We want a robot arm that small and mid-size metal shops can put to work next to their people without a fence. Think six joints, 10 kg at 1300 mm reach, about 2,500 arms a year. It's a mid-priced product, so cost counts, but not ahead of reliability. Two people have to carry and mount it, so keep the bare arm under 32 kg. The two big joints near the base should do at least 100°/s and the wrist 150°/s. Every joint should go a full turn both ways, except the elbow, where 150° either side of straight is enough. It should come back to a point within 0.2 mm. If power fails it must hold its load (a little sag is fine), and a fitter must be able to free a joint by hand. ISO 10218-1 and ISO/TS 15066 apply, plus IP54, because these shops are full of dust and splashes.

Our control box gives 48 V and about 350 W on average. Existing pedestals have four M8 threads on a 170 mm circle. The first customers will use welding tables instead: 25 mm top, 28 mm holes on a 100 mm grid. The tool face has to be ISO 9409-1-50-4-M6, with a standard eight-pole M8 outlet beside it giving 24 V and 0.5 A for grippers.

The first job is deburring, so please deliver the arm ready for that. The customers use a straight air grinder with a 42 mm body, on 6 bar through an 8 mm hose, and a 25 mm stone. It has to press on the edge evenly, with up to 40 N, and the operator wants to take the whole tool off by hand without a spanner. Air and signals have to follow the arm wherever it goes.

## Design

**Where the torque goes**

The worst pose is the arm stretched level. The payload alone puts 98 N × 1.3 m = 127 N m on the shoulder. I estimate forearm and wrists at 8.6 kg, 1.1 m out (93 N m), and elbow joint and upper tube at 5.6 kg, 0.52 m out (29 N m). Hose and cables add perhaps 10, so the shoulder holds about 260 N m. The elbow holds 98 × 0.688 = 67 N m of payload and about 41 of its own weight.

At wrist 1 the grinder sets the load. Its stone ends 388 mm along the tool from the wrist and up to 200 mm aside, a lever of 0.44 m. So 40 N gives 17.5 N m, and the weight beyond that axis about 8 more.

One joint size throughout would be simplest to make. But the large gear and motor weigh 2.94 + 1.39 = 4.33 kg. Six sets weigh 26 kg against 13 kg for graded sizes, and the arm would reach about 42 kg. So I use three sizes of one layout: two large, one medium, three small.

**Links side by side**

If both links lay in one plane, tubes of 110 and 85 mm folded to 30° would run into each other up to about 180 mm from the elbow. I set the forearm 127.8 mm beside the upper arm, which leaves 30 mm between the tubes. The elbow then turns 165° each way before the wrist meets the upper arm or shoulder. Axis distances of 612, 572.3 and 115.7 mm add up to 1300.

The links are 6063-T6 tubes with walls of 3 and 2.5 mm. Even with the shoulder's peak of 330 N m at its bored end, where 2.5 mm of wall is left, the upper tube sees about 15 MPa, while 6063-T6 bears nearly 70 in fatigue. Stiffness sets its diameter. Turned flanges are bonded 20 mm deep into the ends, and two 4 mm pins set each flange's angle.

**One joint, three sizes**

A gear with 3 arcminutes of backlash would let the tool wander 1.1 mm at full reach. I take hollow strain wave units of 101:1 with built-in crossed roller bearings. They have almost no backlash, and wires can pass through.

| | Large | Medium | Small |
|---|---|---|---|
| Motor, continuous | 3.6 N m | 1.75 N m | 0.42 N m |
| Joint, continuous / peak | 270 / 330 N m | 132 / 150 N m | 31 / 56 N m |
| Gear limit, average / peak | 281 / 433 N m | 140 / 204 N m | 51 / 70 N m |
| Speed | 120°/s | 180°/s | 180°/s |

The joint's continuous torque is the motor's × 101 × 0.75 for gear losses. A magnetic encoder sits on the motor shaft, and a second one on a tube that comes back from the output. At 18 bits the second resolves 0.03 mm at 1300 mm. The board lies between them and carries both read heads.

A friction brake would hold without play, but its plates and coil stack up along the shaft. I use a 2 mm star wheel with three arms. A spring drops a 4 mm pin between them when the power goes, and a solenoid beside the shaft lifts it. The wheel slips at 2.9 N m in the large joint, which is 293 N m at the output even before gear losses help. The price is free travel of up to 1.2° in each joint before the pin catches, 27 mm at full reach from the shoulder alone, plus any slip. Under each cap a knob on the plunger frees the joint by hand.

**Joining the modules**

Outside bolt flanges would stand out where people touch the arm. Instead, hexagon screws are started in the port, the flange's keyholes pass over their heads, and a 12° twist locks it. A flat spanner tightens them through a gap of 4.5 to 6.5 mm, which a rubber ring then covers. The large joints have ten M6 on a 130 mm circle. At 330 N m the most loaded one takes 4 × 330/(10 × 0.13), about 1 kN.

At 2,500 arms we need 5,000 large, 2,500 medium and 7,500 small housings a year. That pays for die-casting in A380 with walls of about 3 mm, drafted and machined at the three openings. Caps are moulded in PC-ABS, 2 mm thick. The elbow bend is hollow round a right angle, where no steel core can be drawn out, so it is sand-cast in A356 over a sand core. Shafts, flanges and hubs are turned.

**Wires inside, air outside**

Slip rings in six joints would wear and cost more than wires that twist. Power and data run from board to board through the hollow shafts. Each pole is split into two or three fine wires: in the base and shoulder a full turn twists them 2250° per metre, and they bear 2550; in wrists 1 and 2 it is 3240 of 3440. The rail is fused at 15 A, and behind the elbow at 5 A, where the wires get thinner.

The wrists' cable tubes have an 11 mm bore, so the 8 mm hose and the force sensor's 4.5 mm cable won't fit in them together. Air and tool cables go outside, in a conduit on four band clamps. It can't follow the whole elbow travel, so it is in two lengths with a free loop between, and each wrist axis has a loop of its own.

**Tool and table**

The tool stack is an adapter, a six-axis force sensor for even pressure, and a manual quick changer. In line with these, the grinder would need at least 30 mm more length for its silencer. I hang it 84 mm to the side, so its fittings stand next to the changer. A split clamp holds it on a 10 mm plate. The plate's two screws have only a 5 mm lever against 40 N × 212 mm, which would be 1.7 kN, so a gusset goes below. The tool weighs about 2 kg of the 10.

The base foot has the pedestal's M8 circle. For welding tables it sits on a 250 mm steel plate with four bushes in the 28 mm holes and M16 studs.

**Assembly and service**

Each module is built aside, then the arm goes together from the base up. Each harness hangs out of one module and is fed into the next before the twist. Power and data plug in under the caps, and the rings close last. To change a joint, take off its cap and the rings at both ends, unplug, cut the cable ties, loosen the screws and twist.

**Check against the brief**

The changes asked for below aren't in the model yet, and all of them hold up its release.

- 10 kg at 1300 mm: not shown yet. With the load's centre at 1300 mm the shoulder holds 260 of 270 N m on estimated masses, so the links must be weighed; if they take it over 270, it needs a stronger motor. The gear supplier must confirm that the main bearings bear this as a tilting moment at the base.
- Speed: met, 120 and 180°/s for the 100 and 150 asked.
- Range: the joints themselves give a full turn each way and 165° at the elbow, but the wrists' wires have under a tenth in hand. They must pass a twisting test, or get finer strands. On a table the tabletop stops the shoulder sooner, and in some poses the grinder can meet the forearm; the controller must stop short of both. Air and signals: only partly met. The conduit starts on the upper arm, and the hose's way up to it past base and shoulder isn't laid out yet. Beyond half a turn from the working pose I estimate hose bends of 14 to 18 mm at wrists 1 and 3, where it needs 24. That can throttle the air. The elbow's loop is also tight at the far end of its travel. The way past base and shoulder must be laid out, and the loops at the elbow and wrists 1 and 3 made longer, to lengths worked out for the full travel; they will catch on things more easily. Until then only trial cells should grind, and within that half turn. Hose and cables are wear parts, in longer loops too.
- Return within 0.2 mm: to be tested.
- Mass: to be weighed, as I estimate 28.9 of the 32 kg allowed for the bare arm; 36.9 kg with plate, cable box, conduit and tool.
- Holding without power: missed for a catch at half of top speed or more, else to be tested. At top speed the pin needs 5 ms to fall and the gap lasts 5.6 ms. I estimate 1,280 MPa in the wheel at such a catch, which is above the strength of its C45 steel, so its arms may bend. Half the speed still gives about 640 MPa, above that steel's yield point. The wheel needs a hardened spring steel that yields well above that, at a higher price, and then a test. Freeing by hand: met with the cap off, but the arm must be propped up first, as its weight presses on the pin.
- 48 V, 350 W: estimated 7 A, 336 W on average, but 12 A in the hardest cycle. That is 576 W, too much, so the controller must stretch such cycles until they average 350 W; current and lost time are to be tested. The heaviest lift at full speed takes about 18 A for a second, which the control box must be able to give.
- IP54: gaskets, lip seals and rings are there; to be tested.
- ISO 10218-1 and ISO/TS 15066: to be assessed. Each drive board has two processors that can each drop the brake, but a bare spinning stone needs its own risk assessment in every cell. A safety scanner must bring arm and stone to rest before anyone can reach them; the stone's run-down time, still to be measured, sets the floor space this takes.
- Pedestal: met, four M8 on 170 mm. Tool face: met, four M6 on 50 mm and a 63 mm spigot. Grinder: met, 42 mm clamp, 25 mm stone. M8 outlet: met, 24 V and 0.6 A for the 0.5 asked.
- Welding table: the grid and the top's thickness fit, but to be tested. Four bushes with 0.02 mm of play all round only go in together if the holes in plate and table are spaced within a few hundredths of a millimetre. So only one may keep its full size; a second needs flats, and the other two must be thinner.
- 40 N of pressure: met at wrist 1, about 25 of 31 N m. How evenly it presses must be tried on a real edge. The sensor must bear about 11 N m, to be confirmed with its supplier.
- Tool off by hand: missed. The changer needs no spanner and the hose pulls out, but the proximity switch in the clamp has a fixed cable without a plug, so it must be unscrewed and its cable untaped from the clamp first. That cable must get a sealed plug beside the changer, so that the switch stays on the tool.
- Cost: not costed; gears, motors and castings must be priced first.
- Reliability: open. The life of gears and bearings must be worked out for a deburring cycle.

design.py (build123d, millimetres) builds the pieces and their assembly, and ends with product, the parts list, where each made piece names the folder of its shop programs. Its other words: bodies: what moves as one, the first standing still; joins: how the copies of a body hold; joints: a tree, each at 0 in the pose drawn; stops: copies that meet at the end of a range; couples: gears, screws, belts and cables; springs: their two ends; order: each copy with the way it comes from, and how far; show: about six seconds of the product at work; stands: false if it is held, hung or bolted down; mounted: what a wall, door or bench holds; carries: the load of its use; yearly: how many are made in a year; spec: the ratings, loads, sizes and flows of such a product; drives: what moves each axis; tools: tool points with their payload; harnesses: wires and cables with their ends, holds and runs, cut to length. Part 1 of 4:

FILE: design.py
"""Six-axis collaborative arm, 10 kg at 1300 mm, on its adapter plate, with dress pack and deburring tool."""
from collections import defaultdict
from dataclasses import dataclass
from functools import cache
from math import cos, dist, radians, sin, tan

from build123d import *


# ---- Axes and pose
SHOULDER_HEIGHT, SHOULDER_OFFSET = 127.3, 176
UPPER_ARM, FOREARM, ELBOW_OFFSET = 612, 572.3, 127.8
WRIST_STEP, TOOL_FACE = 115.7, 92.2
BASE_TURN, UPPER_ARM_RISE, FOREARM_RISE, TOOL_TURN = 231, 100.5, -29.5, -13
JOINT_RANGE, ELBOW_RANGE, RATIO = 360, 165, 101  # the elbow turns from the stretched arm until the arm meets itself

# ---- Shop standards
PITCH = {2: 0.4, 3: 0.5, 4: 0.7, 5: 0.8, 6: 1, 8: 1.25, 16: 1.5}
CLEARANCE = {2: 2.4, 3: 3.4, 4: 4.5, 5: 5.5, 6: 6.6, 8: 8.5, 16: 17.5}
HEAD = {2: 3.8, 3: 5.5, 4: 7, 5: 8.5, 6: 10, 8: 13}  # ISO 4762
KEY = {2: 1.5, 3: 2.5, 4: 3, 5: 4, 6: 5, 8: 6}
HEXAGON = {3: (5.5, 2), 4: (7, 2.8), 6: (10, 4)}  # ISO 4017: across flats, height
WASHER = {3: (6, 0.5), 4: (8, 0.8), 6: (11, 1.6)}  # ISO 10673 type S
LEAD_IN, STOCK, SAND_STOCK, DRAFT, CORE_PIN, WIDEST_BOSS = 0.4, 0.6, 1.5, 1.5, 4.7, 9.2
PLAY, BOND, PRESS, BEARING_FIT = 0.05, 0.02, 0.02, 0.005  # on the radius: of a pilot, a bonded seat, a press fit and a bearing seat k5
CENTRING = 0.005  # least play on the radius, fine-turned H6/g5, of the pilots that centre the wave generator in its gear: end shield, gear ring and cam
SLOPE = tan(radians(DRAFT))
UP = (Align.CENTER, Align.CENTER, Align.MIN)
DOWN = (Align.CENTER, Align.CENTER, Align.MAX)

# ---- Connections between modules: keyholes pass over hexagon screws and lock with a twist
TWIST, SPIGOT, PORT_WALL, RING_WALL, RING_SEAT = 12, 3, 3, 1.5, 1
RUBBER_GRIP, RING_SQUEEZE = 0.3, 0.6  # rubber is drawn free: lips so much into their seats, and the flat ring onto the slide ring
RING_GRIP, WRIST_RING_GRIP = 1, 0.8  # on the radius: the rubber rings are stretched 1.4 to 2%


@dataclass(frozen=True)
class Port:
    name: str
    r: float  # outside radius
    circle: float  # radius of the screw circle
    count: int
    screw: int
    length: int
    keyhole: float
    pilot: float  # radius that centres the flange
    rim: float  # thickness of the flange
    gap: float  # room for the heads and a flat spanner
    draft: float = 1.2  # of the ribs inside


# Screw circles under the rings
LARGE_PORT = Port("Shoulder", r=74.5, circle=65, count=10, screw=6, length=16, keyhole=12.4, pilot=58.5, rim=4, gap=6.5, draft=0.6)
MEDIUM_PORT = Port("Elbow", r=57.5, circle=50, count=10, screw=4, length=12, keyhole=8.8, pilot=45, rim=3, gap=5)
BEND_PORT = Port("Forearm", r=52, circle=44.5, count=10, screw=4, length=12, keyhole=8.8, pilot=39.5, rim=3, gap=5)
SMALL_PORT = Port("Wrist", r=44.5, circle=38, count=8, screw=3, length=10, keyhole=7, pilot=34, rim=3, gap=4.5)

# ---- Common to the insides of all joints
WEB, LIP, LEDGE, SEAT_WALL, RIB = 4, 1.5, 2, 3, 2.4
BEARING_WIDTH, GEAR_SCREWS, SHIELD_SCREWS, CAM_SCREWS = 7, 12, 6, 4
BRIM, FLEX_WALL, CAM_WEB, COLLAR, CABLE_TUBE_WALL = 3, 0.5, 3, 2.5, 2
SHIELD, SHIELD_LIP, POST, POST_D = 4, 0.9, 5, 7
WHEEL, WHEEL_ARMS, ARM_ROOT, ARM_TIP, ARM_FILLET, SNAP_RING, SNAP_DEPTH, SNAP_LAND = 2, 3, 6, 3, 7, 1, 0.5, 1.6
PIN, PIN_COLLAR, PIN_TAIL, PIN_STUB, PIN_PLAY, PIN_CLEAR, PIN_EDGE, STROKE = 4, 7, 2, 4, 0.03, 0.6, 0.1, 3
GUIDE_D, GUIDE_LENGTH, GUIDE_HEAD_D, GUIDE_HEAD = 7, 12, 10, 2.5  # the pin's guide: headed drill bush DIN 172 A 4x12
GUIDE_SEAT, GUIDE_RECESS, GUIDE_PROUD, GUIDE_BOSS, GUIDE_WALL = 7.03, 10.2, 0.8, 13, 2.2
SOLENOID_D, SOLENOID_H, SOLENOID_EARS, SOLENOID_FOOT, SPRING_ROOM, PLUNGER = 12, 22, 17, 1.2, 9.8, 17.8
PLUNGER_D, POLE_CONE, KNOB_D, KNOB, KNOB_ROOM, COIL_OHMS = 5, 2.6, 10, 2, 5, 72
SPRING_D, SPRING_WIRE, SPRING_COILS, SPRING_FITTED, SPRING_FREE = 6.5, 0.4, 6, 5, 11.5  # 0.7 N with the pin dropped, 1.2 N lifted
READ_HEAD, READ_HEAD_WIDTH = 1, 5
CODE_DISC, CODE_SKIRT = 1.8, 1.4  # the motor's magnetic encoder
MAGNET, MAGNET_GAP, HUB, HUB_SLEEVE, HUB_SCREW, HUB_ANGLE, TUBE_FLAT = 2, 0.5, 7.6, 0.9, 4.8, 150, 0.4  # the output's magnetic encoder
BOARD, STANDOFF, COVER, COVER_RIM, THERMAL_PAD = 1.6, 12, 1.5, 5, 1
NOTCH, LEAD_SLOT, WINDOW, WINDOW_SILL, BUS_Y = 22, 8, 20, -11, -4.5
TIE_HOLE, TIE_POST, TIE_INSET, TIE_REACH, WIRE_BERTH = 3, 6, 4, 4.6, 4.2  # a tie post holds the middle of the wires so far off an edge
PEG, PEGS_APART, PEGS_ASIDE = 3, 21.74, -1.95  # of the large motors' socket, Molex Mega-Fit 2x3
HEAD_ANGLES = (270, 180)  # of the motor's and the output's read head
CAP_WALL, BEAD, BEAD_OUT, GASKET, GASKET_SQUEEZE, GASKET_WIDTH, RECESS = 2, 4, 1.2, 3, 1, 3.2, 7
SCOOP, CAP_PAD_WIDTH, CAP_PAD_TOP = 3, 18, 38  # how far a screw's recess runs outward; the raised pad of the wrist caps
CAP_ROWS = [(0, 0), (0.33, 0.06), (0.63, 0.17), (0.84, 0.38), (0.96, 0.68), (0.995, 0.9), (1, 1)]  # share of the rise, share of the rounding


@dataclass(frozen=True)
class Size:
    """A joint module. Z runs along its axis from the output to the cap, X out through the side port; the origin is where they cross."""
    name: str
    port: Port
    r: float
    wall: float
    out: float  # to the output face
    side: float  # to the port face
    blend: float
    slant: float  # of the cap's rim
    crown: tuple  # height of the cap at the port and opposite
    rounding: tuple  # of its edge at the port and opposite
    posts: int
    post_r: float
    top_standoff: int
    gear: int  # catalogue size of the strain wave unit
    gear_r: float
    gear_circle: float
    gear_length: float
    ring_length: float
    spline_r: float
    spline_circle: float
    tooth_r: float
    gear_screw: int
    gear_screw_length: int
    output_screws: int
    output_screw_length: int
    seal: float
    cam_screw: int
    cam_circle: float
    bearing: tuple  # number, bore, outside
    tube_bearing: tuple  # number, bore, outside, width
    shaft_bore: float
    stator_r: float
    notch: float  # where the wire way through end shield and board begins
    rotor_r: float
    stack: float
    winding: float
    preload: float  # room for the wave spring behind the rear bearing
    magnet: tuple  # bore of the output encoder's ring, outside of both encoders' rings, and the radius of their read heads
    wheel_r: float  # of the brake wheel between its arms
    pin_r: float
    pin_angle: float
    board_r: float
    pad: tuple  # heat pad under the inverter: radius, angle, radial width, length
    plugs: tuple  # radius and angle of J1 to J6: power at the port and at the axis, data likewise, motor, brake
    bays: tuple  # angles at which the cover plate is open

    face = property(lambda s: -s.out)
    mouth = property(lambda s: s.face + s.port.rim + s.port.gap)
    ring_face = property(lambda s: s.mouth + s.seal + s.gear_screw + 0.5)
    gear_seat = property(lambda s: s.ring_face + s.ring_length)
    spline_face = property(lambda s: s.gear_seat - s.gear_length)
    shaft_nose = property(lambda s: s.spline_face + 0.5 + s.cam_screw + CAM_WEB)
    shaft_r = property(lambda s: s.bearing[1] / 2)
    journal = property(lambda s: s.shaft_r + BEARING_FIT)
    bearing_r = property(lambda s: s.bearing[2] / 2)
    tube_r = property(lambda s: s.tube_bearing[1] / 2)
    wheel_seat = property(lambda s: s.shaft_r + 1.5)
    rotor_seat = property(lambda s: s.shaft_r + 2.5)
    front_bearing = property(lambda s: s.gear_seat + LIP)
    stack_foot = property(lambda s: s.front_bearing + BEARING_WIDTH + 0.6 + s.winding)
    stack_top = property(lambda s: s.stack_foot + s.stack)
    wheel = property(lambda s: s.stack_top + s.winding + 1)
    rear_bearing = property(lambda s: s.wheel + WHEEL + SNAP_RING + SNAP_LAND)
    bearing_ledge = property(lambda s: s.rear_bearing + BEARING_WIDTH + s.preload)
    deck = property(lambda s: s.bearing_ledge + SHIELD_LIP)  # top of the end shield
    shield_foot = property(lambda s: s.rear_bearing - 0.5)
    guide_foot = property(lambda s: s.deck + GUIDE_PROUD - GUIDE_LENGTH)
    shield_seat = property(lambda s: s.deck - SHIELD)
    shield_circle = property(lambda s: s.stator_r + 4.5)
    board = property(lambda s: s.deck + POST)
    shaft_end = property(lambda s: s.board - READ_HEAD - MAGNET_GAP - CODE_DISC)
    hub = property(lambda s: s.board + BOARD + READ_HEAD + MAGNET_GAP)
    cover = property(lambda s: s.board + BOARD + STANDOFF)
    cap_seat = property(lambda s: s.cover + COVER + s.top_standoff)
    sleeve = property(lambda s: s.stator_r + SEAT_WALL)  # round the stator
    gear_thread = property(lambda s: s.gear_screw_length - s.ring_length + 2 * PITCH[s.gear_screw])
    grease_x = property(lambda s: s.side - 4)


# Gears and bearings to catalogue sizes; motors and lip seals are made to order, and rated as is usual for their size
LARGE = Size("Large", LARGE_PORT, r=75, wall=3, out=89.3, side=86.7, blend=7.5, slant=12, crown=(88, 82), rounding=(13, 25), posts=6, post_r=61, top_standoff=20,
             gear=32, gear_r=71, gear_circle=66, gear_length=42, ring_length=28, spline_r=55, spline_circle=50, tooth_r=41,
             gear_screw=5, gear_screw_length=40, output_screws=12, output_screw_length=30, seal=6, cam_screw=4, cam_circle=16,
             bearing=(6808, 40, 52), tube_bearing=(6804, 20, 32, 7), shaft_bore=24,
             stator_r=45, notch=48, rotor_r=29, stack=36, winding=7, preload=2.5, magnet=(23, 56, 24.3), wheel_r=26.5, pin_r=36, pin_angle=-120, board_r=66, pad=(39, 120, 14, 30),
             plugs=((36, -14), (36, -72), (37, 10), (37, -49), (42, 60), (54, -72)), bays=(60, 0, -60))
MEDIUM = Size("Medium", MEDIUM_PORT, r=58, wall=2.8, out=67, side=67, blend=5, slant=15, crown=(70, 64), rounding=(11, 21), posts=4, post_r=46, top_standoff=8,
              gear=25, gear_r=55, gear_circle=51, gear_length=34, ring_length=24, spline_r=42.5, spline_circle=38.5, tooth_r=32,
              gear_screw=4, gear_screw_length=30, output_screws=12, output_screw_length=25, seal=5, cam_screw=3, cam_circle=12,
              bearing=(6806, 30, 42), tube_bearing=(6802, 15, 24, 5), shaft_bore=18,
              stator_r=42, notch=43, rotor_r=28.5, stack=21, winding=4.4, preload=1.7, magnet=(18, 34.5, 13.5), wheel_r=21, pin_r=30, pin_angle=-175, board_r=51, pad=(30, 90, 14, 30),
              plugs=((31.5, -24), (31, -78), (26, -5), (29, -103), (35, 22), (42, -116)), bays=(0, -90))
SMALL = Size("Small", SMALL_PORT, r=45, wall=2.8, out=61.5, side=54.2, blend=7, slant=20, crown=(58, 57), rounding=(10, 16), posts=3, post_r=34.5, top_standoff=12,
             gear=17, gear_r=40, gear_circle=37, gear_length=26.5, ring_length=19.5, spline_r=30, spline_circle=27, tooth_r=22,
             gear_screw=3, gear_screw_length=25, output_screws=8, output_screw_length=20, seal=4, cam_screw=2, cam_circle=10.25,
             bearing=(6805, 25, 37), tube_bearing=(6702, 15, 21, 4), shaft_bore=16,
             stator_r=30, notch=33, rotor_r=18.5, stack=13, winding=3.6, preload=1.3, magnet=(18, 34.5, 13.5), wheel_r=18, pin_r=24.5, pin_angle=-140, board_r=39.5, pad=(25, 100, 10, 20),
             plugs=((28, -31), (28, -88), (22.5, -2), (23, -110), (25.5, 33), (34, -118)), bays=(0, -120))

# ---- Links
UPPER_TUBE, FOREARM_TUBE = (110, 3), (85, 2.5)  # diameter, wall
TUBE_COLLAR, TUBE_SHOULDER, TUBE_LAP, LAP_WALL, NECK_WALL = 2.5, 2, 20, 3, 4.5  # bonded lap
LAP_CUT, LAP_GLUE, LAP_PIN, LAP_PIN_LENGTH = 0.5, 0.1, 4, 8  # the tube's ends are bored out, and two pins under the band clamp clock each flange
BEND_IN, BEND_OUT, BEND_BULGE, BEND_WALL, BEND_BOSS = ELBOW_OFFSET - MEDIUM.out, 58, 7.5, 3.4, 15
BEND_THROAT = 0.7  # the core stands back from the throat by this share of the wall more

# ---- Base: 190 mm over the lugs, four M8 on a 170 mm circle, an 8 mm locating hole and a slot
BASE_HEIGHT, BASE_R, BASE_CIRCLE, BASE_FLOOR = SHOULDER_HEIGHT - LARGE.out, 95, 85, 3
LUG_WIDTH, LUG_HEIGHT, LUG_CHEEK, LUG_POCKET = 26, 8, 28, 16
DOWEL_D, DOWEL_DEPTH, DOWEL_R, DOWEL_ANGLE = 8, 8.5, 60, 72
DOWEL_FLOAT = 2  # a second locating pin only sets the angle: it stands in a slot that is so much longer than wide
BOX_SEAT, BOX_LENGTH, BOX_WIDTH, BOX_HEIGHT, BOX_WALL, BOX_LIFT, BOX_LID = 77, 116, 50, 25, 3.5, 1.5, 3
BOX_SCREWS, BOX_SCREW_INSET, BOX_COLLAR, BOX_END_WALL, BOX_WAY, GLAND = 24, 5.6, 4.8, 4.9, 14, 16
EARTH_X, EARTH_APART, EARTH_BOSS, EARTH_SEAT, EARTH_THREAD, EARTH_LUG = 6, 29, 9, 10, 6.5, 0.8
TERMINAL_X, TERMINAL_SEAT, TERMINAL_BOSS, TERMINAL_THREAD = -20, 9, 7, 6
TERMINAL_POLES, TERMINAL_PITCH, TERMINAL_LENGTH, TERMINAL_HEIGHT, TERMINAL_WEB, TERMINAL_ENTRY = 4, 8, 17, 14, 7, 4.5
TIE_MOUNT, TIE_MOUNT_HEIGHT, TIE_MOUNT_X = 19, 4.5, 40  # on the base's floor
LID_SEAT = BOX_HEIGHT + GASKET - GASKET_SQUEEZE
PLATE, PLATE_THICK, PLATE_EDGE, TABLE_GRID, STUD, STUD_TOP = 250, 10, 0.5, 200, 16, 50
PLATE_WASHER = (17, 30, 3)  # ISO 7089, 300 HV; it bridges the bush's hole, and the nut's 100 N m put 95 MPa on the plate
TABLE_HOLE, TABLE_THICK, BUSH_SEAT, BUSH_DEPTH, STUD_LENGTH = 28, 25, 22, 15, 100  # welding table of system 28
TABLE_WASHER = (17, 45, 6)  # DIN 6340, 350 HV; it bridges the table's hole, which is wider than the nut

# ---- Tool flange: ISO 9409-1-50-4-M6
FLANGE_R, FLANGE_LENGTH, ISO_CIRCLE, ISO_SPIGOT, ISO_RECESS, ISO_DEPTH, ISO_PIN, ISO_THREAD = 45, TOOL_FACE - SMALL.out, 25, 63, 31.5, 6, 6, 8
TOOL_LEDGE, TOOL_FLOOR, TOOL_WELL_R, TOOL_BOARD_R, TOOL_BOARD_CIRCLE = 15.5, 18, 24, 32.5, 28
TOOL_TIE, TOOL_TIE_APART = -5, 7  # two holes in the tool board for a cable tie
SOCKET_Z, SOCKET_ANGLE, SOCKET_THREAD, SOCKET_PITCH, SOCKET_SEAT = -11, 0, 8, 1, 9.5
BLANK_HOLE, BLANK_D, BLANK_HEAD = 6, 10, 1.5  # the plug in the middle of the recess
SEAM_Z, SEAM_WIDTH, SEAM_DEPTH, FLANGE_SCREW_Z = -7.5, 0.5, 0.3, -3.2
TOOL_PINS = ("AI2", "AI3", "DI1", "DI0", "POWER", "DO1", "DO0", "GND")

# ---- Deburring tool; its Z runs from the tool face to the work
ADAPTER_R, ADAPTER_H, SENSOR_R, SENSOR_H, SENSOR_CIRCLE = 38, 14, 40, 29, 33
SENSOR_PLUG_ANGLE, SENSOR_PLUG_Z, SENSOR_PLUG_OUT, SENSOR_PLUG_LEAN, SENSOR_PLUG_LENGTH = 78, 17, 8, 25, 17
CHANGER_R, CHANGER_H, LOCK_RING_H, TOOL_SIDE_H = 36, 18, 8, 15
BRACKET_Z = ADAPTER_H + SENSOR_H + CHANGER_H + LOCK_RING_H + TOOL_SIDE_H
BRACKET_R, BRACKET_THICK, GUSSET_LENGTH, GUSSET_HEIGHT, GUSSET_TOE = 35, 10, 62, 52, 6
SPINDLE_OFFSET, CLAMP_WIDTH, CLAMP_HEIGHT, SADDLE, CLAMP_CAP, CLAMP_GAP = 84, 58, 68, 30, 25.5, 4
SADDLE_ROUND, CLAMP_CAP_ROUND, CLAMP_TAPER, CLAMP_NOTCH = 7, 12, 3.5, 8
CLAMP_SCREWS, PLATE_SCREWS, GUSSET_SCREWS, CLAMP_THREAD = (50, 46), 24, (22, 40), 13
GRINDER_D, GRINDER_BODY, GRINDER_NOSE, COLLET_NUT, POINT_D, POINT_FROM, POINT_TO = 42, 126, 139, 159, 25, 186, 212
G_EIGHTH, G_QUARTER, PIPE_THREAD = (9.7, 0.907), (13.1, 1.337), 7  # ISO 228: diameter, pitch; length
AIR_CIRCLE, AIR_ANGLES, AIR_DUCT = 11.5, (165, 285, 45), 6  # the motor's ports: inlet, main exhaust, second exhaust
AIR_THREADS = (G_EIGHTH, G_QUARTER, G_EIGHTH)
HOSE_D, ELBOW_D, ELBOW_HEIGHT, ELBOW_REACH, RELEASE_D, RELEASE_RING = 8, 14, 21, 19, 15, 4
SILENCER_D, SILENCER_H = 19, 30
SWITCH_Z, SWITCH_THREAD, SWITCH_PITCH, SWITCH_IN, SWITCH_OUT = 8, 5, 0.5, 3.7, 24  # proximity switch M5x0.5, IEC 60947-5-2

# ---- Dress pack
CONDUIT_D, CONDUIT_BORE, CONDUIT_STAND = 40, 30, 46
STRAP, STRAP_BRIDGE = 1.5, 3
WRIST_PAD, WRIST_MOUNT, WRIST_STANDOFF = 14, 12, 20  # on the backs of the wrists
BAND_WIDTH, BAND, HOLDER_WIDTH, HOLDER_SIZE = 18, 0.8, 13, 50


# ======== Sketches and cutters that many pieces share

def chamfered(corners):
    """The points of an outline; a corner (r, z, c) is broken by c."""
    points = []
    for before, (r, z, *cut), after in zip([corners[-1], *corners], corners, [*corners[1:], corners[0]]):
        shares = [(near, cut[0] / dist((r, z), near[:2])) for near in (before, after)] if cut else [(after, 0)]
        points += [(r + (near[0] - r) * share, z + (near[1] - z) * share) for near, share in shares]
    return points


def section(*corners):
    """The half section of a round piece, from corners (r, z)."""
    with BuildSketch(Plane.XZ) as sketch:
        Polygon(*chamfered(corners), align=None)
    return sketch.sketch


def band(inner, outer, low, high):
    return section((inner, low), (outer, low), (outer, high), (inner, high))


@cache
def tapped(d, depth):
    """A blind thread down from z = 0, drilled two pitches deeper."""
    core, floor = (d - PITCH[d]) / 2, depth + 2 * PITCH[d]
    with BuildPart() as cutter:
        revolve(section((0, 0), (0, -floor - core * tan(radians(20))), (core, -floor), (core, -depth), (d / 2, -depth), (d / 2, 0)), Axis.Z)
    return cutter.part


def port_thread(p):
    return round(p.length - p.rim - WASHER[p.screw][1] + 1.6 * PITCH[p.screw], 1)


def screw_circle(p, turn=0):
    return PolarLocations(p.circle, p.count, 180 / p.count + turn)


def keyholes(p):
    with BuildSketch() as sketch:
        with BuildLine(mode=Mode.PRIVATE):
            track = CenterArc((0, 0), p.circle, 0, TWIST)
        with PolarLocations(0, p.count, 180 / p.count):
            SlotArc(track, CLEARANCE[p.screw])
        with screw_circle(p, TWIST):
            Circle(p.keyhole / 2)
    return sketch.sketch


def port_hollow(p, depth):
    """The inside of a cast port, from its mouth at z = 0 upward: it leaves a thin wall with a boss for each screw."""
    heavy = 2 * p.screw > WIDEST_BOSS  # such bosses are only 1.5 diameters across, cored, and stand on webs
    with BuildPart() as hollow:
        with BuildSketch() as mouth:
            Circle(p.r - PORT_WALL)
            with PolarLocations(p.pilot - STOCK, p.count, 180 / p.count):
                SlotOverall(30, WEB if heavy else 2 * p.screw, align=(Align.MIN, Align.CENTER), mode=Mode.SUBTRACT)
            if heavy:
                with screw_circle(p):
                    Circle(WIDEST_BOSS / 2, mode=Mode.SUBTRACT)
            else:
                fillet([v for v in mouth.vertices() if abs(v.Y) > 1 and dist((v.X, v.Y), (0, 0)) > p.r - PORT_WALL - 0.01], 2)
        extrude(amount=depth)
        draft(hollow.faces().sort_by(Axis.Z)[1:-1], Plane.XY, p.draft)
        if heavy:
            with screw_circle(p):
                Cone(CORE_PIN / 2, CORE_PIN / 2 - 0.5, 5 * CORE_PIN, align=UP)
    return hollow.part


@cache
def port_cuts(p):
    """What is machined at a port whose face is z = 0: the pilot with its lead-in, and the threads."""
    with BuildPart() as cutter:
        revolve(section((0, 0), (0, -SPIGOT - 1), (p.pilot, -SPIGOT - 1), (p.pilot, -LEAD_IN), (p.pilot + LEAD_IN, 0)), Axis.Z)
        with screw_circle(p):
            add(tapped(p.screw, port_thread(p)))
    return cutter.part


# ======== Joint housing and cap

def rim_plane(s, lift=0):
    return Plane((0, 0, s.r + 1 + lift - s.r * tan(radians(s.slant)))).rotated((0, -s.slant, 0))


def port_plane(s):
    return Plane((s.side, 0, 0), x_dir=(0, 0, 1), z_dir=(1, 0, 0))


@cache
def housing_skin(s):
    """Barrel and side port, blended, with stock on the three open faces."""
    with BuildPart() as skin:
        Cylinder(s.r, 4 * s.r, rotation=(0, 0, 180))
        with BuildSketch(port_plane(s).offset(STOCK)):
            Circle(s.port.r)
        extrude(amount=-s.side - STOCK)
        fillet(skin.edges().filter_by(GeomType.BSPLINE), s.blend)
        split(bisect_by=rim_plane(s).offset(STOCK), keep=Keep.BOTTOM)
        split(bisect_by=Plane.XY.offset(s.mouth - STOCK))
    return skin.part


@cache
def gear_room(s):
    with BuildPart() as room:
        revolve(section((0, s.mouth - STOCK), (s.gear_r - 0.3, s.mouth - STOCK), (s.gear_r - 1.3, s.gear_seat - STOCK, 1), (0, s.gear_seat - STOCK)), Axis.Z)
        if s is LARGE:  # its thick bosses are cored
            with Locations((0, 0, s.gear_seat - STOCK)), PolarLocations(s.gear_circle, GEAR_SCREWS):
                Cone(CORE_PIN / 2 - 0.5, CORE_PIN / 2 - 1, s.gear_thread, align=UP)
    return room.part


@cache
def motor_room(s):
    """The hollow under the cap: the stator's tube stands on the web, and ribs tie it to the outer wall."""
    web, seat, top = s.gear_seat + WEB, s.shield_seat + STOCK, s.r + 6
    boss, lean = s.front_bearing + BEARING_WIDTH, (seat - web) * tan(radians(1))
    inside, hole = s.r - s.wall, s.bearing_r - LEDGE - STOCK
    with BuildPart() as room:
        revolve(section((0, s.gear_seat - STOCK), (hole, s.gear_seat - STOCK), (hole + 0.2, s.front_bearing + STOCK),
                        (s.bearing_r - 0.9, s.front_bearing + STOCK), (s.bearing_r - STOCK, boss), (s.bearing_r + SEAT_WALL, boss, 0.5), (s.bearing_r + SEAT_WALL + 0.4, web, 1),
                        (s.stator_r - STOCK - lean, web, 1), (s.stator_r - STOCK, seat), (s.sleeve - 0.4, seat), (s.sleeve - 0.4 + lean, web, 1),
                        (inside + 0.4 - (top - web) * tan(radians(0.9)), web, 1), (inside + 0.4, top), (0, top)), Axis.Z)
        with BuildSketch(Plane.XY.offset(web - 1)):  # bosses for the gear's screws
            start = s.gear_circle - s.gear_screw - 0.8
            with PolarLocations(start if start > s.sleeve + 4 else s.stator_r + 0.5, GEAR_SCREWS):
                RectangleRounded(20, 2 * s.gear_screw + 1.2, s.gear_screw - 1, align=(Align.MIN, Align.CENTER))
        extrude(amount=s.gear_thread + 2, taper=2, mode=Mode.SUBTRACT)
        with BuildSketch(Plane.XY.offset(web - 1)):  # ribs, but none in the wire way
            with PolarLocations(s.stator_r + 1, GEAR_SCREWS - 1, 360 / GEAR_SCREWS, 360 - 360 / GEAR_SCREWS):
                Rectangle(s.r - s.stator_r, RIB + lean, align=(Align.MIN, Align.CENTER))
        extrude(amount=seat - web - 1, taper=1, mode=Mode.SUBTRACT)
        with Locations((0, 0, web - 1)), PolarLocations(s.shield_circle, SHIELD_SCREWS, 180 / SHIELD_SCREWS):
            Cone(POST_D / 2 + lean, POST_D / 2 - 0.3, seat - web + 1, rotation=(0, 0, 180), align=UP, mode=Mode.SUBTRACT)
        with BuildSketch(Plane((s.stator_r + 1.5, 0, seat + 1))):  # way out for the motor leads
            Rectangle(LEAD_SLOT + 1, LEAD_SLOT + 2)
        extrude(amount=s.stack_top - seat - 1.5, taper=3)
    return room.part


@cache
def port_room(s):
    """The ribbed side port, down to the barrel, and the window for the wires."""
    with BuildPart() as room:
        with Locations(port_plane(s).offset(STOCK).reverse()):
            add(port_hollow(s.port, s.side - 0.36 * s.r))
        Cylinder(s.r - 0.2, 4 * s.r, rotation=(0, 0, 180), mode=Mode.SUBTRACT)
        with BuildSketch(port_plane(s)):
            with Locations((WINDOW_SILL, 0)):
                RectangleRounded(s.board - WINDOW_SILL, WINDOW, 5, align=(Align.MIN, Align.CENTER))
        extrude(amount=s.r - s.wall - 3.5 - s.side, taper=2)
    return room.part


@cache
def make_housing(s):
    with BuildPart() as housing:
        add(housing_skin(s))
        for room in (gear_room(s), motor_room(s), port_room(s)):
            add(room, mode=Mode.SUBTRACT)
        split(bisect_by=rim_plane(s), keep=Keep.BOTTOM)
        split(bisect_by=port_plane(s), keep=Keep.BOTTOM)
        split(bisect_by=Plane.XY.offset(s.mouth))
        boss, faced = s.front_bearing + BEARING_WIDTH, s.shield_circle + POST_D / 2 + 0.5
        revolve(section((0, s.mouth), (s.gear_r + LEAD_IN, s.mouth), (s.gear_r, s.mouth + LEAD_IN), (s.gear_r, s.gear_seat),  # gear seat
                        (s.bearing_r - LEDGE, s.gear_seat), (s.bearing_r - LEDGE, s.front_bearing), (s.bearing_r, s.front_bearing),  # bearing seat
                        (s.bearing_r, boss - LEAD_IN), (s.bearing_r + 1, boss + 1 - LEAD_IN), (s.bearing_r + 1, s.stack_foot),
                        (s.stator_r, s.stack_foot), (s.stator_r, s.shield_seat, LEAD_IN), (faced, s.shield_seat), (faced, s.deck), (0, s.deck)),  # stator and shield seats
                Axis.Z, mode=Mode.SUBTRACT)
        revolve(band(s.r - RING_WALL, s.r + 3, s.mouth, s.mouth + RING_SEAT), Axis.Z, mode=Mode.SUBTRACT)
        with Locations(Plane((0, 0, s.gear_seat), (1, 0, 0), (0, 0, -1))), PolarLocations(s.gear_circle, GEAR_SCREWS):
            add(tapped(s.gear_screw, s.gear_thread), mode=Mode.SUBTRACT)
        with Locations((0, 0, s.shield_seat)), PolarLocations(s.shield_circle, SHIELD_SCREWS, 180 / SHIELD_SCREWS):
            add(tapped(3, 7), mode=Mode.SUBTRACT)
        with Locations(port_plane(s)):
            add(port_cuts(s.port), mode=Mode.SUBTRACT)
        with Locations((s.grease_x, 0, s.port.r - 0.3)):  # grease screw on its spot face; the gears are greased for life and no duct leads on to them
            Cylinder(3, 10, align=UP, mode=Mode.SUBTRACT)
            Cylinder(1.5, PORT_WALL + 1, align=DOWN, mode=Mode.SUBTRACT)
    return housing.part


def cap_plane(s):
    return rim_plane(s, (GASKET - GASKET_SQUEEZE) / cos(radians(s.slant)))


@cache
def cap_dome(s, wall=0):
    """The cap's outside, or with a wall the room in it: it rises from the sloping rim to an almost level crown."""
    r, middle, fall = s.r + 0.2 - wall, cap_plane(s).origin.Z + (-1 if wall else 1), tan(radians(s.slant))
    with BuildPart() as dome:
        for rise, share in CAP_ROWS:
            near, far = (Vector(way * (r - share * (rounding - wall)), 0, (1 - rise) * (middle + way * r * fall) + rise * (crown - wall))
                         for way, crown, rounding in zip((1, -1), s.crown, s.rounding))
            with BuildSketch(Plane((near + far) / 2, near - far, (near - far).cross(Vector(0, 1, 0)))):
                Ellipse((near - far).length / 2, (near.X - far.X) / 2)
        loft()
    return dome.part


@cache
def cap_pad(s):
    """The raised pad on the cap's tall side."""
    with BuildPart() as pad:
        with BuildSketch(Plane.XY.offset(CAP_PAD_TOP)):
            Rectangle(2 * s.r, CAP_PAD_WIDTH, align=(Align.MAX, Align.CENTER))
        extrude(amount=-CAP_PAD_TOP, taper=-DRAFT)
        Cone(s.r + 2, s.r - 0.6, CAP_PAD_TOP, align=UP, mode=Mode.INTERSECT)
        split(bisect_by=cap_plane(s).offset(BEAD - 1))
    return pad.part


@cache
def cap_skin(s):
    with BuildPart() as skin:
        Cone(s.r + BEAD_OUT + 0.8, s.r + BEAD_OUT - 0.8, 1.5 * s.r, align=UP)  # the bead round the rim
        split(bisect_by=cap_plane(s))
        split(bisect_by=cap_plane(s).offset(BEAD), keep=Keep.BOTTOM)
        add(cap_dome(s))
        if s is SMALL:
            add(cap_pad(s))
        with Locations((0, 0, s.cap_seat + CAP_WALL)), PolarLocations(s.post_r, s.posts, 180 / s.posts):
            add(cap_recess(0), mode=Mode.SUBTRACT)
    return skin.part


@cache
def cap_recess(wall):
    """The scoop over a cap screw, which opens outward; with a wall, its boss inside the cap."""
    with BuildPart() as scoop:
        with BuildSketch(Plane((SCOOP / 2, 0, 20 - wall))):
            SlotCenterToCenter(SCOOP, RECESS + 4 + 1.7 * wall)
        extrude(amount=-20, taper=5.7)
        if wall:
            fillet(scoop.edges().group_by(Axis.Z)[0], wall / 2)
    return scoop.part


@cache
def cap_room(s):
    with BuildPart() as room:
        add(cap_dome(s, CAP_WALL))
        with Locations((0, 0, s.cap_seat + CAP_WALL)), PolarLocations(s.post_r, s.posts, 180 / s.posts):
            add(cap_recess(CAP_WALL), mode=Mode.SUBTRACT)
        fillet(room.edges(Select.NEW), CAP_WALL / 2)
        with Locations((0, 0, s.cap_seat + CAP_WALL)), PolarLocations(s.post_r, s.posts, 180 / s.posts):
            Cylinder(CLEARANCE[3] / 2, CAP_WALL + 1, align=DOWN)
    return room.part


@cache
def make_cap(s):
    with BuildPart() as cap:
        add(cap_skin(s))
        add(cap_room(s), mode=Mode.SUBTRACT)
    return cap.part


def make_cap_gasket(s):
    with BuildPart() as gasket:
        with BuildSketch():
            Ellipse(s.r / cos(radians(s.slant)), s.r)
            Ellipse(s.r / cos(radians(s.slant)) - GASKET_WIDTH, s.r - GASKET_WIDTH, mode=Mode.SUBTRACT)
        extrude(amount=GASKET)
    return gasket.part


def slide_height(s):
    return s.face + s.port.rim + 0.4 * s.port.gap


def make_slide_ring(s):
    """PTFE ring that the flat ring presses on the output flange. The knife cut at which it opens is left out"""
    low, inner = s.face + s.port.rim, s.r - 2 * RING_WALL
    with BuildPart() as ring:
        revolve(section((inner, low), (s.port.r, low), (s.port.r, slide_height(s)), (s.r - RING_WALL, slide_height(s)),
                        (s.r - RING_WALL, s.mouth - 0.4), (inner, s.mouth - 0.4)), Axis.Z)
    return ring.part


def ring_bore(r):
    return r - RING_WALL - (RING_GRIP if r > SMALL.r else WRIST_RING_GRIP)


def make_flat_ring(s):
    with BuildPart() as ring:
        revolve(band(ring_bore(s.r), s.r, slide_height(s) - RING_SQUEEZE / 2, s.mouth + RING_SEAT + RING_SQUEEZE / 2), Axis.Z)
    return ring.part


# ======== Inside a joint: made pieces

def make_output_flange(s):
    p, collar, socket = s.port, s.mouth + s.seal, s.tube_r + BEARING_FIT + BOND
    recess = s.spline_circle + HEAD[s.gear_screw] / 2 + 0.75
    with BuildPart() as flange:
        revolve(section((s.tube_r - 1, s.face, LEAD_IN), (recess, s.face), (recess, s.face - SPIGOT), (p.pilot - PLAY, s.face - SPIGOT, LEAD_IN), (p.pilot - PLAY, s.face),
                        (p.r, s.face, 0.3), (p.r, s.face + p.rim), (s.spline_r + COLLAR, s.face + p.rim), (s.spline_r + COLLAR, collar, 0.6),
                        (s.spline_r + PLAY, collar, LEAD_IN), (s.spline_r + PLAY, s.spline_face), (s.tooth_r + 0.5, s.spline_face), (s.tooth_r + 0.5, s.spline_face - 0.5),
                        (socket, s.spline_face - 0.5, LEAD_IN), (socket, s.face + 1), (s.tube_r - 1, s.face + 1)), Axis.Z)
        extrude(Pos(0, 0, s.face) * keyholes(p), amount=p.rim, mode=Mode.SUBTRACT)
        with Locations((0, 0, s.face)), PolarLocations(s.spline_circle, s.output_screws):
            Cylinder(CLEARANCE[s.gear_screw] / 2, s.spline_face - s.face, align=UP, mode=Mode.SUBTRACT)
    return flange.part


def make_cable_tube(s):
    """Bonded into the output flange; it shields the wires from the motor shaft and carries the output encoder."""
    bore, r, top = s.tube_r - CABLE_TUBE_WALL, s.tube_r + BEARING_FIT, s.hub + HUB
    with BuildPart() as tube:
        revolve(section((bore, s.face + 1, LEAD_IN), (r, s.face + 1, LEAD_IN), (r, top, LEAD_IN), (bore, top, LEAD_IN)), Axis.Z)
        with Locations((s.tube_r - TUBE_FLAT, 0, s.hub + MAGNET)):  # flat for the hub's set screw
            Box(s.tube_r, 2 * s.tube_r, HUB, align=(Align.MIN, Align.CENTER, Align.MIN), mode=Mode.SUBTRACT)
    return tube.part


def cam_screw_length(s):
    return 2 * s.cam_screw + 2


def cam_thread(s):
    return cam_screw_length(s) - CAM_WEB + 2 * PITCH[s.cam_screw]


def make_motor_shaft(s):
    groove, collar = s.wheel + WHEEL, s.rotor_seat + 2
    seat_r, seat = s.tube_bearing[2] / 2 + BOND, s.shaft_end - s.tube_bearing[3]
    with BuildPart() as shaft:
        revolve(section((s.shaft_bore / 2, s.shaft_nose, 0.3), (s.journal, s.shaft_nose, LEAD_IN), (s.journal, s.front_bearing + BEARING_WIDTH),
                        (s.wheel_seat, s.front_bearing + BEARING_WIDTH), (s.wheel_seat, s.stack_foot - 3), (collar, s.stack_foot - 3), (collar, s.stack_foot),
                        (s.rotor_seat + PRESS, s.stack_foot), (s.rotor_seat + PRESS, s.stack_top - 0.5, LEAD_IN), (s.wheel_seat, s.stack_top - 0.5),
                        (s.wheel_seat, groove - 0.3), (s.wheel_seat - SNAP_DEPTH, groove - 0.3), (s.wheel_seat - SNAP_DEPTH, groove + SNAP_RING), (s.wheel_seat, groove + SNAP_RING),
                        (s.wheel_seat, s.rear_bearing), (s.journal, s.rear_bearing), (s.journal, s.shaft_end, LEAD_IN),
                        (seat_r, s.shaft_end, LEAD_IN), (seat_r, seat), (seat_r - 1, seat), (seat_r - 1, s.gear_seat), (s.shaft_bore / 2, s.gear_seat)), Axis.Z)
        with Locations(Plane((0, 0, s.shaft_nose), (1, 0, 0), (0, 0, -1))), PolarLocations(s.cam_circle, CAM_SCREWS):
            add(tapped(s.cam_screw, cam_thread(s)), mode=Mode.SUBTRACT)
    return shaft.part


def notched_disc(s, r):
    """Outline of end shield and board: a disc, open where the wires come up."""
    with BuildSketch() as sketch:
        Circle(r)
        with Locations((s.notch, 0)):
            RectangleRounded(r, NOTCH, 3, align=(Align.MIN, Align.CENTER), mode=Mode.SUBTRACT)
    return sketch.sketch


@cache
def shield_casting(s):
    low, hole, root = s.shield_foot, s.bearing_r - LEDGE - STOCK, s.bearing_r + 0.7
    spigot, under = s.shield_seat - SPIGOT, s.shield_seat - STOCK
    pad_r, pad_angle, *pad_size = s.pad
    with BuildPart() as casting:
        revolve(section((hole, s.deck), (hole + 0.2, s.deck - LIP - STOCK), (s.bearing_r - 0.8, s.deck - LIP - STOCK), (s.bearing_r - 0.4, low),
                        (s.bearing_r + 2.6, low), (s.bearing_r + 3, s.shield_seat), (s.stator_r - 2.2, s.shield_seat), (s.stator_r - 2, spigot),
                        (s.stator_r + 0.4, spigot), (s.stator_r + STOCK, under), (s.board_r - 0.15, under), (s.board_r, s.deck)), Axis.Z)
        with BuildSketch(Plane((s.notch - 0.4, 0, under - 1))):
            RectangleRounded(s.r, NOTCH + 0.8, 3, align=(Align.MIN, Align.CENTER))
        extrude(amount=SHIELD + 3, taper=3, mode=Mode.SUBTRACT)
        with BuildSketch(Plane.XY.offset(s.deck - 2)):  # boss of the brake pin's guide, tied to the hub
            with PolarLocations(root, 1, s.pin_angle):
                RectangleRounded(s.pin_r + GUIDE_D / 2 + GUIDE_WALL - root, GUIDE_BOSS, 3, align=(Align.MIN, Align.CENTER))
        extrude(amount=s.guide_foot - s.deck + 2, taper=2)
        with Locations((0, 0, s.guide_foot)), PolarLocations(s.pin_r, 1, s.pin_angle):
            Cone(GUIDE_D / 2 - 0.35, GUIDE_D / 2 - 0.8, s.deck - s.guide_foot, align=UP, mode=Mode.SUBTRACT)
        with Locations((0, 0, s.deck)), PolarLocations(s.post_r, s.posts, 180 / s.posts):
            Cone(POST_D / 2 + 0.3, POST_D / 2, POST + STOCK, align=UP)
        with BuildSketch(Plane.XY.offset(s.deck)):  # takes the inverter's heat
            with PolarLocations(pad_r, 1, pad_angle):
                RectangleRounded(*pad_size, 2)
        extrude(amount=POST - THERMAL_PAD, taper=3)
    return casting.part


def make_end_shield(s):
    low, spigot = s.shield_foot, s.stator_r - CENTRING
    with BuildPart() as shield:
        add(shield_casting(s))
        revolve(section((0, low), (s.bearing_r + LEAD_IN, low), (s.bearing_r, low + LEAD_IN), (s.bearing_r, s.bearing_ledge), (s.bearing_r - LEDGE, s.bearing_ledge),
                        (s.bearing_r - LEDGE, s.deck), (0, s.deck)), Axis.Z, mode=Mode.SUBTRACT)
        revolve(section((spigot - LEAD_IN, s.shield_seat - SPIGOT), (spigot - LEAD_IN, s.guide_foot), (s.r, s.guide_foot), (s.r, s.shield_seat),
                        (spigot, s.shield_seat), (spigot, s.shield_seat - SPIGOT + LEAD_IN)), Axis.Z, mode=Mode.SUBTRACT)
        split(bisect_by=Plane.XY.offset(s.board), keep=Keep.BOTTOM)
        with Locations((0, 0, s.deck)):
            with PolarLocations(s.shield_circle, SHIELD_SCREWS, 180 / SHIELD_SCREWS):
                Hole(CLEARANCE[3] / 2)
            with PolarLocations(s.post_r, s.posts, 180 / s.posts):
                Hole(3 / 2)
            with PolarLocations(s.pin_r, 1, s.pin_angle):
                CounterBoreHole(GUIDE_SEAT / 2, GUIDE_RECESS / 2, GUIDE_HEAD - GUIDE_PROUD)
                with GridLocations(0, SOLENOID_EARS, 1, 2):
                    Hole(2 / 2)
    return shield.part


def make_brake_wheel(s):
    """A narrow ring with three tapered arms: light, and springy where it strikes the pin."""
    tip = s.pin_r + PIN / 2
    with BuildPart() as wheel:
        with BuildSketch() as star:
            Circle(s.wheel_r)
            with PolarLocations(0, WHEEL_ARMS):
                Polygon((s.wheel_r - 2, -ARM_ROOT / 2), (tip, -ARM_TIP / 2), (tip, ARM_TIP / 2), (s.wheel_r - 2, ARM_ROOT / 2), align=None)
            fillet([v for v in star.vertices() if abs(dist((v.X, v.Y), (0, 0)) - s.wheel_r) < 0.01], ARM_FILLET)
            fillet([v for v in star.vertices() if dist((v.X, v.Y), (0, 0)) > tip], 1)
            Circle(s.wheel_seat + 0.15, mode=Mode.SUBTRACT)
        extrude(amount=WHEEL)
    return wheel.part


def make_brake_pin(s):
    """Drawn lifted; z = 0 is the top of the end shield. Dropped, it passes the wheel's whole thickness; its tip is square, so that no arm throws it out.

    Its stub is bonded into the solenoid's plunger."""
    r, tip, collar, stub = PIN / 2 - PIN_PLAY, s.wheel + WHEEL + PIN_CLEAR - s.deck, SPRING_ROOM - SPRING_FITTED, PIN_TAIL / 2 - BOND
    stop = GUIDE_PROUD + STROKE
    with BuildPart() as pin:
        revolve(section((0, tip), (r, tip, PIN_EDGE), (r, stop), (PIN_COLLAR / 2, stop), (PIN_COLLAR / 2, collar), (stub, collar),
                        (stub, collar + PIN_STUB, 0.3), (0, collar + PIN_STUB)), Axis.Z)
    return pin.part


def make_brake_spring():
    with BuildPart() as spring:
        revolve(band(SPRING_D / 2 - SPRING_WIRE, SPRING_D / 2, 0, SPRING_FITTED), Axis.Z)
    return spring.part


def hub_boss(s):
    return s.tube_r + 4


def make_encoder_hub(s):
    """Its sleeve stops on the inner ring of the tube's bearing, and the magnet ring on its boss: that sets the air gap. z = 0 is the ring's face."""
    bore, sleeve, seat, foot = s.tube_r + 0.02, s.tube_r + HUB_SLEEVE, s.magnet[0] / 2 - BOND, s.shaft_end - s.hub
    with BuildPart() as hub:
        revolve(section((bore, foot, 0.3), (sleeve, foot), (sleeve, 0), (seat, 0, 0.3), (seat, MAGNET), (hub_boss(s), MAGNET), (hub_boss(s), HUB, 0.3), (bore, HUB, 0.3)), Axis.Z)
        with Locations(Plane.YZ.shift_origin((0, 0, HUB_SCREW))):
            Cylinder(3 / 2, hub_boss(s), align=UP, mode=Mode.SUBTRACT)
    return hub.part


def socket_pegs(s):
    return [polar(*s.plugs[4]) * Pos(side * PEGS_APART / 2, PEGS_ASIDE) for side in (-1, 1) if s is LARGE]


def make_drive_board(s):
    with BuildPart() as board:
        extrude(notched_disc(s, s.board_r), amount=BOARD)
        Hole(s.tube_r + 2)
        with Locations((s.notch - TIE_INSET, BUS_Y)):
            Hole(TIE_HOLE / 2)
        with PolarLocations(s.post_r, s.posts, 180 / s.posts):
            Hole(3.2 / 2)
        with PolarLocations(s.pin_r, 1, s.pin_angle):
            Hole(SOLENOID_D / 2 + 0.75)
        for peg in socket_pegs(s):
            with Locations(peg):
                Hole(PEG / 2)
    return board.part


def make_cover_plate(s):
    """Keeps the wires off the encoder. It is open between the posts where the plugs stand."""
    step, centre, arm = 360 / s.posts, s.shaft_r + COVER_RIM, 7
    with BuildPart() as plate:
        with BuildSketch(mode=Mode.PRIVATE) as bay:
            Polygon((0, 0), (2 * s.r * cos(radians(step / 2)), -2 * s.r * sin(radians(step / 2))), (2 * s.r, 0), (2 * s.r * cos(radians(step / 2)), 2 * s.r * sin(radians(step / 2))), align=None)
            offset(amount=-arm / 2)
            Circle(centre, mode=Mode.SUBTRACT)
            fillet([v for v in bay.vertices() if abs(v.Y) > 1 and v.X < centre], 2)
        with BuildSketch():
            Circle(s.post_r + arm / 2)
            with Locations(*[Rot(0, 0, angle) for angle in s.bays]):
                add(bay.sketch, mode=Mode.SUBTRACT)
            with PolarLocations(s.pin_r, 1, s.pin_angle):
                Circle(SOLENOID_D / 2 + 0.75, mode=Mode.SUBTRACT)
            with Locations((-WIRE_BERTH, 0)):
                RectangleRounded(WIRE_BERTH + 11, 12, 4, align=(Align.MIN, Align.CENTER), mode=Mode.SUBTRACT)
            with Locations((-WIRE_BERTH - TIE_INSET, 0)):
                Circle(TIE_HOLE / 2, mode=Mode.SUBTRACT)
            with PolarLocations(s.post_r, s.posts, step / 2):
                Circle(CLEARANCE[3] / 2, mode=Mode.SUBTRACT)
        extrude(amount=COVER)
    return plate.part


# ======== Inside a joint: bought units

def raceway(s, gap):
    """The parting between the rings of the crossed roller bearing, from the output end."""
    r, middle = s.spline_r + 1 + gap, (s.ring_face + s.gear_seat - BRIM) / 2
    return [(r, middle - 2.5), (r + 2.5, middle), (r, middle + 2.5)]


def make_circular_spline(s):
    with BuildPart() as spline:
        revolve(band(s.tooth_r + PLAY, s.spline_r, s.spline_face, s.ring_face - 0.5), Axis.Z)
        with Locations((0, 0, s.spline_face)), PolarLocations(s.spline_circle, s.output_screws):
            Hole(CLEARANCE[s.gear_screw] / 2)
    return spline.part


def inner_ring_thread(s):
    return s.face + s.output_screw_length + 2 - s.ring_face


def make_main_inner_ring(s):
    race, low, high = raceway(s, 0), s.ring_face - 0.5, s.gear_seat - BRIM - 0.5
    with BuildPart() as ring:
        revolve(section((s.tooth_r + 1, low), (race[0][0], low), *race, (race[0][0], high), (s.tooth_r + 1, high)), Axis.Z)
        with Locations((0, 0, low)), PolarLocations(s.spline_circle, s.output_screws):
            Cylinder(s.gear_screw / 2, inner_ring_thread(s) + 1, align=UP, mode=Mode.SUBTRACT)
    return ring.part


def make_main_outer_ring(s):
    race, high = raceway(s, PLAY), s.gear_seat - BRIM
    with BuildPart() as ring:
        revolve(section((race[0][0], s.ring_face), (s.gear_r - CENTRING, s.ring_face), (s.gear_r - CENTRING, high), (race[0][0], high), *race[::-1]), Axis.Z)
        with Locations((0, 0, s.ring_face)), PolarLocations(s.gear_circle, GEAR_SCREWS):
            Hole(CLEARANCE[s.gear_screw] / 2)
    return ring.part


def make_flexspline(s):
    hat, brim = s.gear_seat - 1.5, s.spline_r + 2
    with BuildPart() as spline:
        revolve(section((s.tooth_r - FLEX_WALL, s.spline_face + 0.5), (s.tooth_r, s.spline_face + 0.5), (s.tooth_r, hat - FLEX_WALL), (brim, hat - FLEX_WALL),
                        (brim, s.gear_seat - BRIM), (s.gear_r - 0.2, s.gear_seat - BRIM), (s.gear_r - 0.2, s.gear_seat, 0.6), (brim, s.gear_seat), (brim, hat),
                        (s.tooth_r - FLEX_WALL, hat)), Axis.Z)
        with Locations((0, 0, s.gear_seat)), PolarLocations(s.gear_circle, GEAR_SCREWS):
            Hole(CLEARANCE[s.gear_screw] / 2)
    return spline.part


def make_wave_generator(s):
    """Cam and thin ball bearing, drawn round at their mean diameter"""
    r, low, high = s.tooth_r - FLEX_WALL - PLAY, s.spline_face + 0.5, s.shaft_nose + 4
    with BuildPart() as cam:
        revolve(section((s.shaft_bore / 2, s.shaft_nose - CAM_WEB), (s.shaft_r + 1, s.shaft_nose - CAM_WEB), (s.shaft_r + 1, low), (r, low), (r, high - 2),
                        (s.shaft_r + 3, high - 2), (s.shaft_r + 3, high), (s.journal + CENTRING, high, LEAD_IN), (s.journal + CENTRING, s.shaft_nose), (s.shaft_bore / 2, s.shaft_nose)), Axis.Z)
        with Locations((0, 0, s.shaft_nose)), PolarLocations(s.cam_circle, CAM_SCREWS):
            Hole(CLEARANCE[s.cam_screw] / 2)
    return cam.part


def make_output_seal(s):
    inner, outer, top = s.spline_r + COLLAR - RUBBER_GRIP, s.gear_r + RUBBER_GRIP / 2, s.mouth + s.seal
    with BuildPart() as seal:
        revolve(section((inner + 1, s.mouth), (outer, s.mouth), (outer, top, LEAD_IN), (s.gear_r - 1.5, top), (s.gear_r - 1.5, s.mouth + 1.2), (inner + 2, s.mouth + 1.2),
                        (inner + 1.5, top - 1), (inner, top - 1), (inner, top - 2)), Axis.Z)
    return seal.part

def make_stator(s):
    with BuildPart() as stator:
        revolve(band(s.rotor_r + 1.5, s.stator_r - 2.5, s.stack_foot - s.winding, s.stack_top + s.winding), Axis.Z)
        fillet(stator.edges().filter_by(GeomType.CIRCLE), 1.5)
        revolve(section((s.rotor_r + 0.5, s.stack_foot), (s.stator_r - 0.03, s.stack_foot, LEAD_IN), (s.stator_r - 0.03, s.stack_top), (s.rotor_r + 0.5, s.stack_top)), Axis.Z)
    return stator.part


def make_rotor(s):
    with BuildPart() as rotor:
        revolve(section((s.rotor_seat, s.stack_foot, 0.5), (s.rotor_r, s.stack_foot), (s.rotor_r, s.stack_top), (s.rotor_seat, s.stack_top)), Axis.Z)
    return rotor.part


def make_ring(bore, outside, height):
    with BuildPart() as ring:
        revolve(band(bore / 2, outside / 2, 0, height), Axis.Z)
    return ring.part


def make_circlip(s):
    with BuildPart() as clip:
        revolve(band(s.wheel_seat - SNAP_DEPTH, s.wheel_seat + 2, 0, SNAP_RING), Axis.Z, 345)
    return clip.part


def make_wave_spring(bore, outside, height, strip, waves, turns):
    """Flat wire, crest to crest. Each turn is drawn closed, with straight flanks"""
    pitch, step = height / turns, 360 / waves
    with BuildPart() as turn:
        for share, z in ((-0.08, 0), (0.08, 0), (0.25, (pitch - strip) / 2), (0.42, pitch - strip), (0.58, pitch - strip), (0.75, (pitch - strip) / 2), (0.92, 0)):
            add(Rot(0, 0, share * step) * band(bore / 2 - 1, outside / 2 + 1, z, z + strip))
        wave = loft(ruled=True, mode=Mode.PRIVATE)
        with PolarLocations(0, waves):
            add(wave)
        revolve(band(bore / 2, outside / 2, -1, height), Axis.Z, mode=Mode.INTERSECT)
    with BuildPart() as spring:
        with Locations(*[Pos(0, 0, k * pitch) * Rot(0, 0, k * step / 2) for k in range(turns)]):
            add(turn.part)
    return spring.part


def make_slip_spring(bore, outside, height, strip, waves, turns):
    """A wave spring with a flat turn at each end."""
    waved = make_wave_spring(bore, outside, height - 2 * strip, strip, waves, turns)
    with BuildPart() as spring:
        with Locations((0, 0, strip)):
            add(waved)
        for z in (0, height - strip):
            revolve(band(bore / 2, outside / 2, z, z + strip), Axis.Z)
    return spring.part


def make_bearing_ring(bore, outside, width, outer):
    parting = bore / 2 + 0.16 * (outside - bore) + (PLAY if outer else 0)
    seat = outside / 2 if outer else bore / 2
    with BuildPart() as ring:
        revolve(section((seat, 0, 0.3), (parting, 0), (parting, width / 2 - 1), (parting + 1, width / 2), (parting, width / 2 + 1), (parting, width), (seat, width, 0.3)), Axis.Z)
    return ring.part


def make_code_disc(s):
    """It lies on the end of the motor shaft, at z = 0, and its skirt centres it there."""
    bore, skirt, rim = sum(s.tube_bearing[1:3]) / 4, s.journal + BOND, s.magnet[1] / 2
    with BuildPart() as disc:
        revolve(section((bore, 0), (skirt, 0), (skirt, -CODE_SKIRT, 0.3), (s.shaft_r + 1.5, -CODE_SKIRT), (s.shaft_r + 1.5, 0), (rim, 0), (rim, CODE_DISC), (bore, CODE_DISC)), Axis.Z)
    return disc.part


def make_read_head():
    with BuildPart() as head:
        Box(READ_HEAD_WIDTH, READ_HEAD_WIDTH, READ_HEAD, align=UP)
    return head.part


def make_thermal_pad(s):
    with BuildPart() as pad:
        Box(s.pad[2] - 1, s.pad[3] - 1, THERMAL_PAD, align=UP)
    return pad.part


def make_tie_post():
    """Its slit peg snaps into a hole near an edge; the bar stands out beyond that edge."""
    peg = TIE_HOLE / 2
    with BuildPart() as post:
        with BuildSketch():
            with Locations((TIE_REACH / 2 - 0.4, 0)):
                SlotCenterToCenter(TIE_REACH - 0.8, 4.4)
        extrude(amount=1)
        revolve(section((0, -BOARD - 0.8), (peg - 0.4, -BOARD - 0.8), (peg + 0.4, -BOARD), (peg, -BOARD), (peg, 0), (0, 0)), Axis.Z)
        Box(1, 2 * TIE_HOLE, 2 * BOARD, align=DOWN, mode=Mode.SUBTRACT)
        with Locations((TIE_REACH, 0, TIE_POST)):
            Cylinder(1.4, TIE_POST - 1, align=DOWN)
            Box(2.8, 4.4, 0.8, align=UP)
    return post.part


def make_guide_bush():
    """z = 0 is the top of its head."""
    with BuildPart() as bush:
        revolve(section((PIN / 2, -GUIDE_LENGTH), (GUIDE_D / 2, -GUIDE_LENGTH, 0.3), (GUIDE_D / 2, -GUIDE_HEAD), (GUIDE_HEAD_D / 2, -GUIDE_HEAD),
                        (GUIDE_HEAD_D / 2, 0, 0.3), (PIN / 2, 0, 0.6)), Axis.Z)
    return bush.part


def make_solenoid():
    """The head of the guide bush centres it over the pin."""
    with BuildPart() as solenoid:
        with BuildSketch():
            SlotCenterToCenter(SOLENOID_EARS, 5, rotation=90)
            with GridLocations(0, SOLENOID_EARS, 1, 2):
                Circle(CLEARANCE[2] / 2, mode=Mode.SUBTRACT)
        extrude(amount=SOLENOID_FOOT)
        Cylinder(SOLENOID_D / 2, SOLENOID_H, align=UP)
        for d, depth in ((GUIDE_HEAD_D + PLAY, GUIDE_PROUD + 0.1), (PIN_COLLAR + 1, SPRING_ROOM), (PLUNGER_D + 0.2, PLUNGER - POLE_CONE), (PIN_TAIL + 0.4, SOLENOID_H)):
            Hole(d / 2, depth)
        with Locations((0, 0, PLUNGER)):
            Cone(PLUNGER_D / 2, PIN_TAIL / 2, POLE_CONE, align=DOWN, mode=Mode.SUBTRACT)
    return solenoid.part


def make_plunger():
    """Its tail stands out at the top and ends in a knob: two fingertips go under that to release the brake by hand."""
    low, knob, tail = SPRING_ROOM - SPRING_FITTED, SOLENOID_H + STROKE + KNOB_ROOM, PIN_TAIL / 2
    with BuildPart() as plunger:
        revolve(section((0, low + PIN_STUB + 1), (tail, low + PIN_STUB + 1), (tail, low), (PLUNGER_D / 2, low), (PLUNGER_D / 2, PLUNGER - POLE_CONE), (tail, PLUNGER),
                        (tail, knob), (KNOB_D / 2, knob, 0.3), (KNOB_D / 2, knob + KNOB, 0.8), (0, knob + KNOB)), Axis.Z)
    return plunger.part


# ======== Links

def tube_seat(p):
    """From a port's face to the end of the tube."""
    return p.rim + p.gap + TUBE_COLLAR + TUBE_SHOULDER


UPPER_LENGTH = UPPER_ARM - LARGE.side - MEDIUM.side - tube_seat(LARGE_PORT) - tube_seat(MEDIUM_PORT)
FOREARM_LENGTH = FOREARM - BEND_OUT - SMALL.side - tube_seat(BEND_PORT) - tube_seat(SMALL_PORT)


def lap_bore(tube):
    return tube[0] / 2 - tube[1] + LAP_CUT


def lap_pins(tube, z):
    """Opposite each other on the tube's outside, with their Z outward."""
    return Locations(*[Plane((side * tube[0] / 2, 0, z), z_dir=(side, 0, 0)) for side in (1, -1)])


def make_tube(tube, length):
    d, wall = tube
    with BuildPart() as link:
        with BuildSketch():
            Circle(d / 2)
            Circle(d / 2 - wall, mode=Mode.SUBTRACT)
        extrude(amount=length)
        for end in (Plane.XY, Plane.XY.offset(length).reverse()):
            r = lap_bore(tube)
            revolve(end * section((0, 0), (r + LEAD_IN, 0), (r, LEAD_IN), (r, TUBE_LAP + 1), (0, TUBE_LAP + 1)), Axis.Z, mode=Mode.SUBTRACT)
            with Locations(end), lap_pins(tube, TUBE_LAP / 2):
                Hole(LAP_PIN / 2, LAP_PIN_LENGTH)
    return link.part


def make_tube_flange(p, tube):
    """A spool: the screw heads lie in its groove, under a wide rubber ring."""
    neck, lap, seat = p.pilot - PLAY, lap_bore(tube) - LAP_GLUE, tube_seat(p)
    groove, step, bore = p.rim + p.gap, p.r - RING_WALL, p.pilot - NECK_WALL
    change = groove if bore > lap else seat
    with BuildPart() as flange:
        revolve(section((bore, -SPIGOT, LEAD_IN), (neck, -SPIGOT, LEAD_IN), (neck, 0), (p.r, 0), (p.r, RING_SEAT), (step, RING_SEAT), (step, p.rim), (neck, p.rim),
                        (neck, groove), (step, groove), (step, groove + RING_SEAT), (p.r, groove + RING_SEAT), (p.r, groove + TUBE_COLLAR), (tube[0] / 2, seat),
                        (lap, seat), (lap, seat + TUBE_LAP, 1), (lap - LAP_WALL, seat + TUBE_LAP, LEAD_IN), (lap - LAP_WALL, change), (bore, change)), Axis.Z)
        extrude(keyholes(p), amount=p.rim, mode=Mode.SUBTRACT)
        with lap_pins(tube, seat + TUBE_LAP / 2):
            Hole((LAP_PIN - PRESS) / 2, LAP_PIN_LENGTH)
    return flange.part


def make_wide_ring(p):
    with BuildPart() as ring:
        revolve(band(ring_bore(p.r), p.r + 0.2, RING_SEAT, p.rim + p.gap + RING_SEAT), Axis.Z)
    return ring.part


BEND_MOUTHS = ((MEDIUM_PORT, Plane((0, 0, -BEND_IN), (1, 0, 0), (0, 0, -1))), (BEND_PORT, Plane((BEND_OUT, 0, 0), (0, 0, 1), (1, 0, 0))))
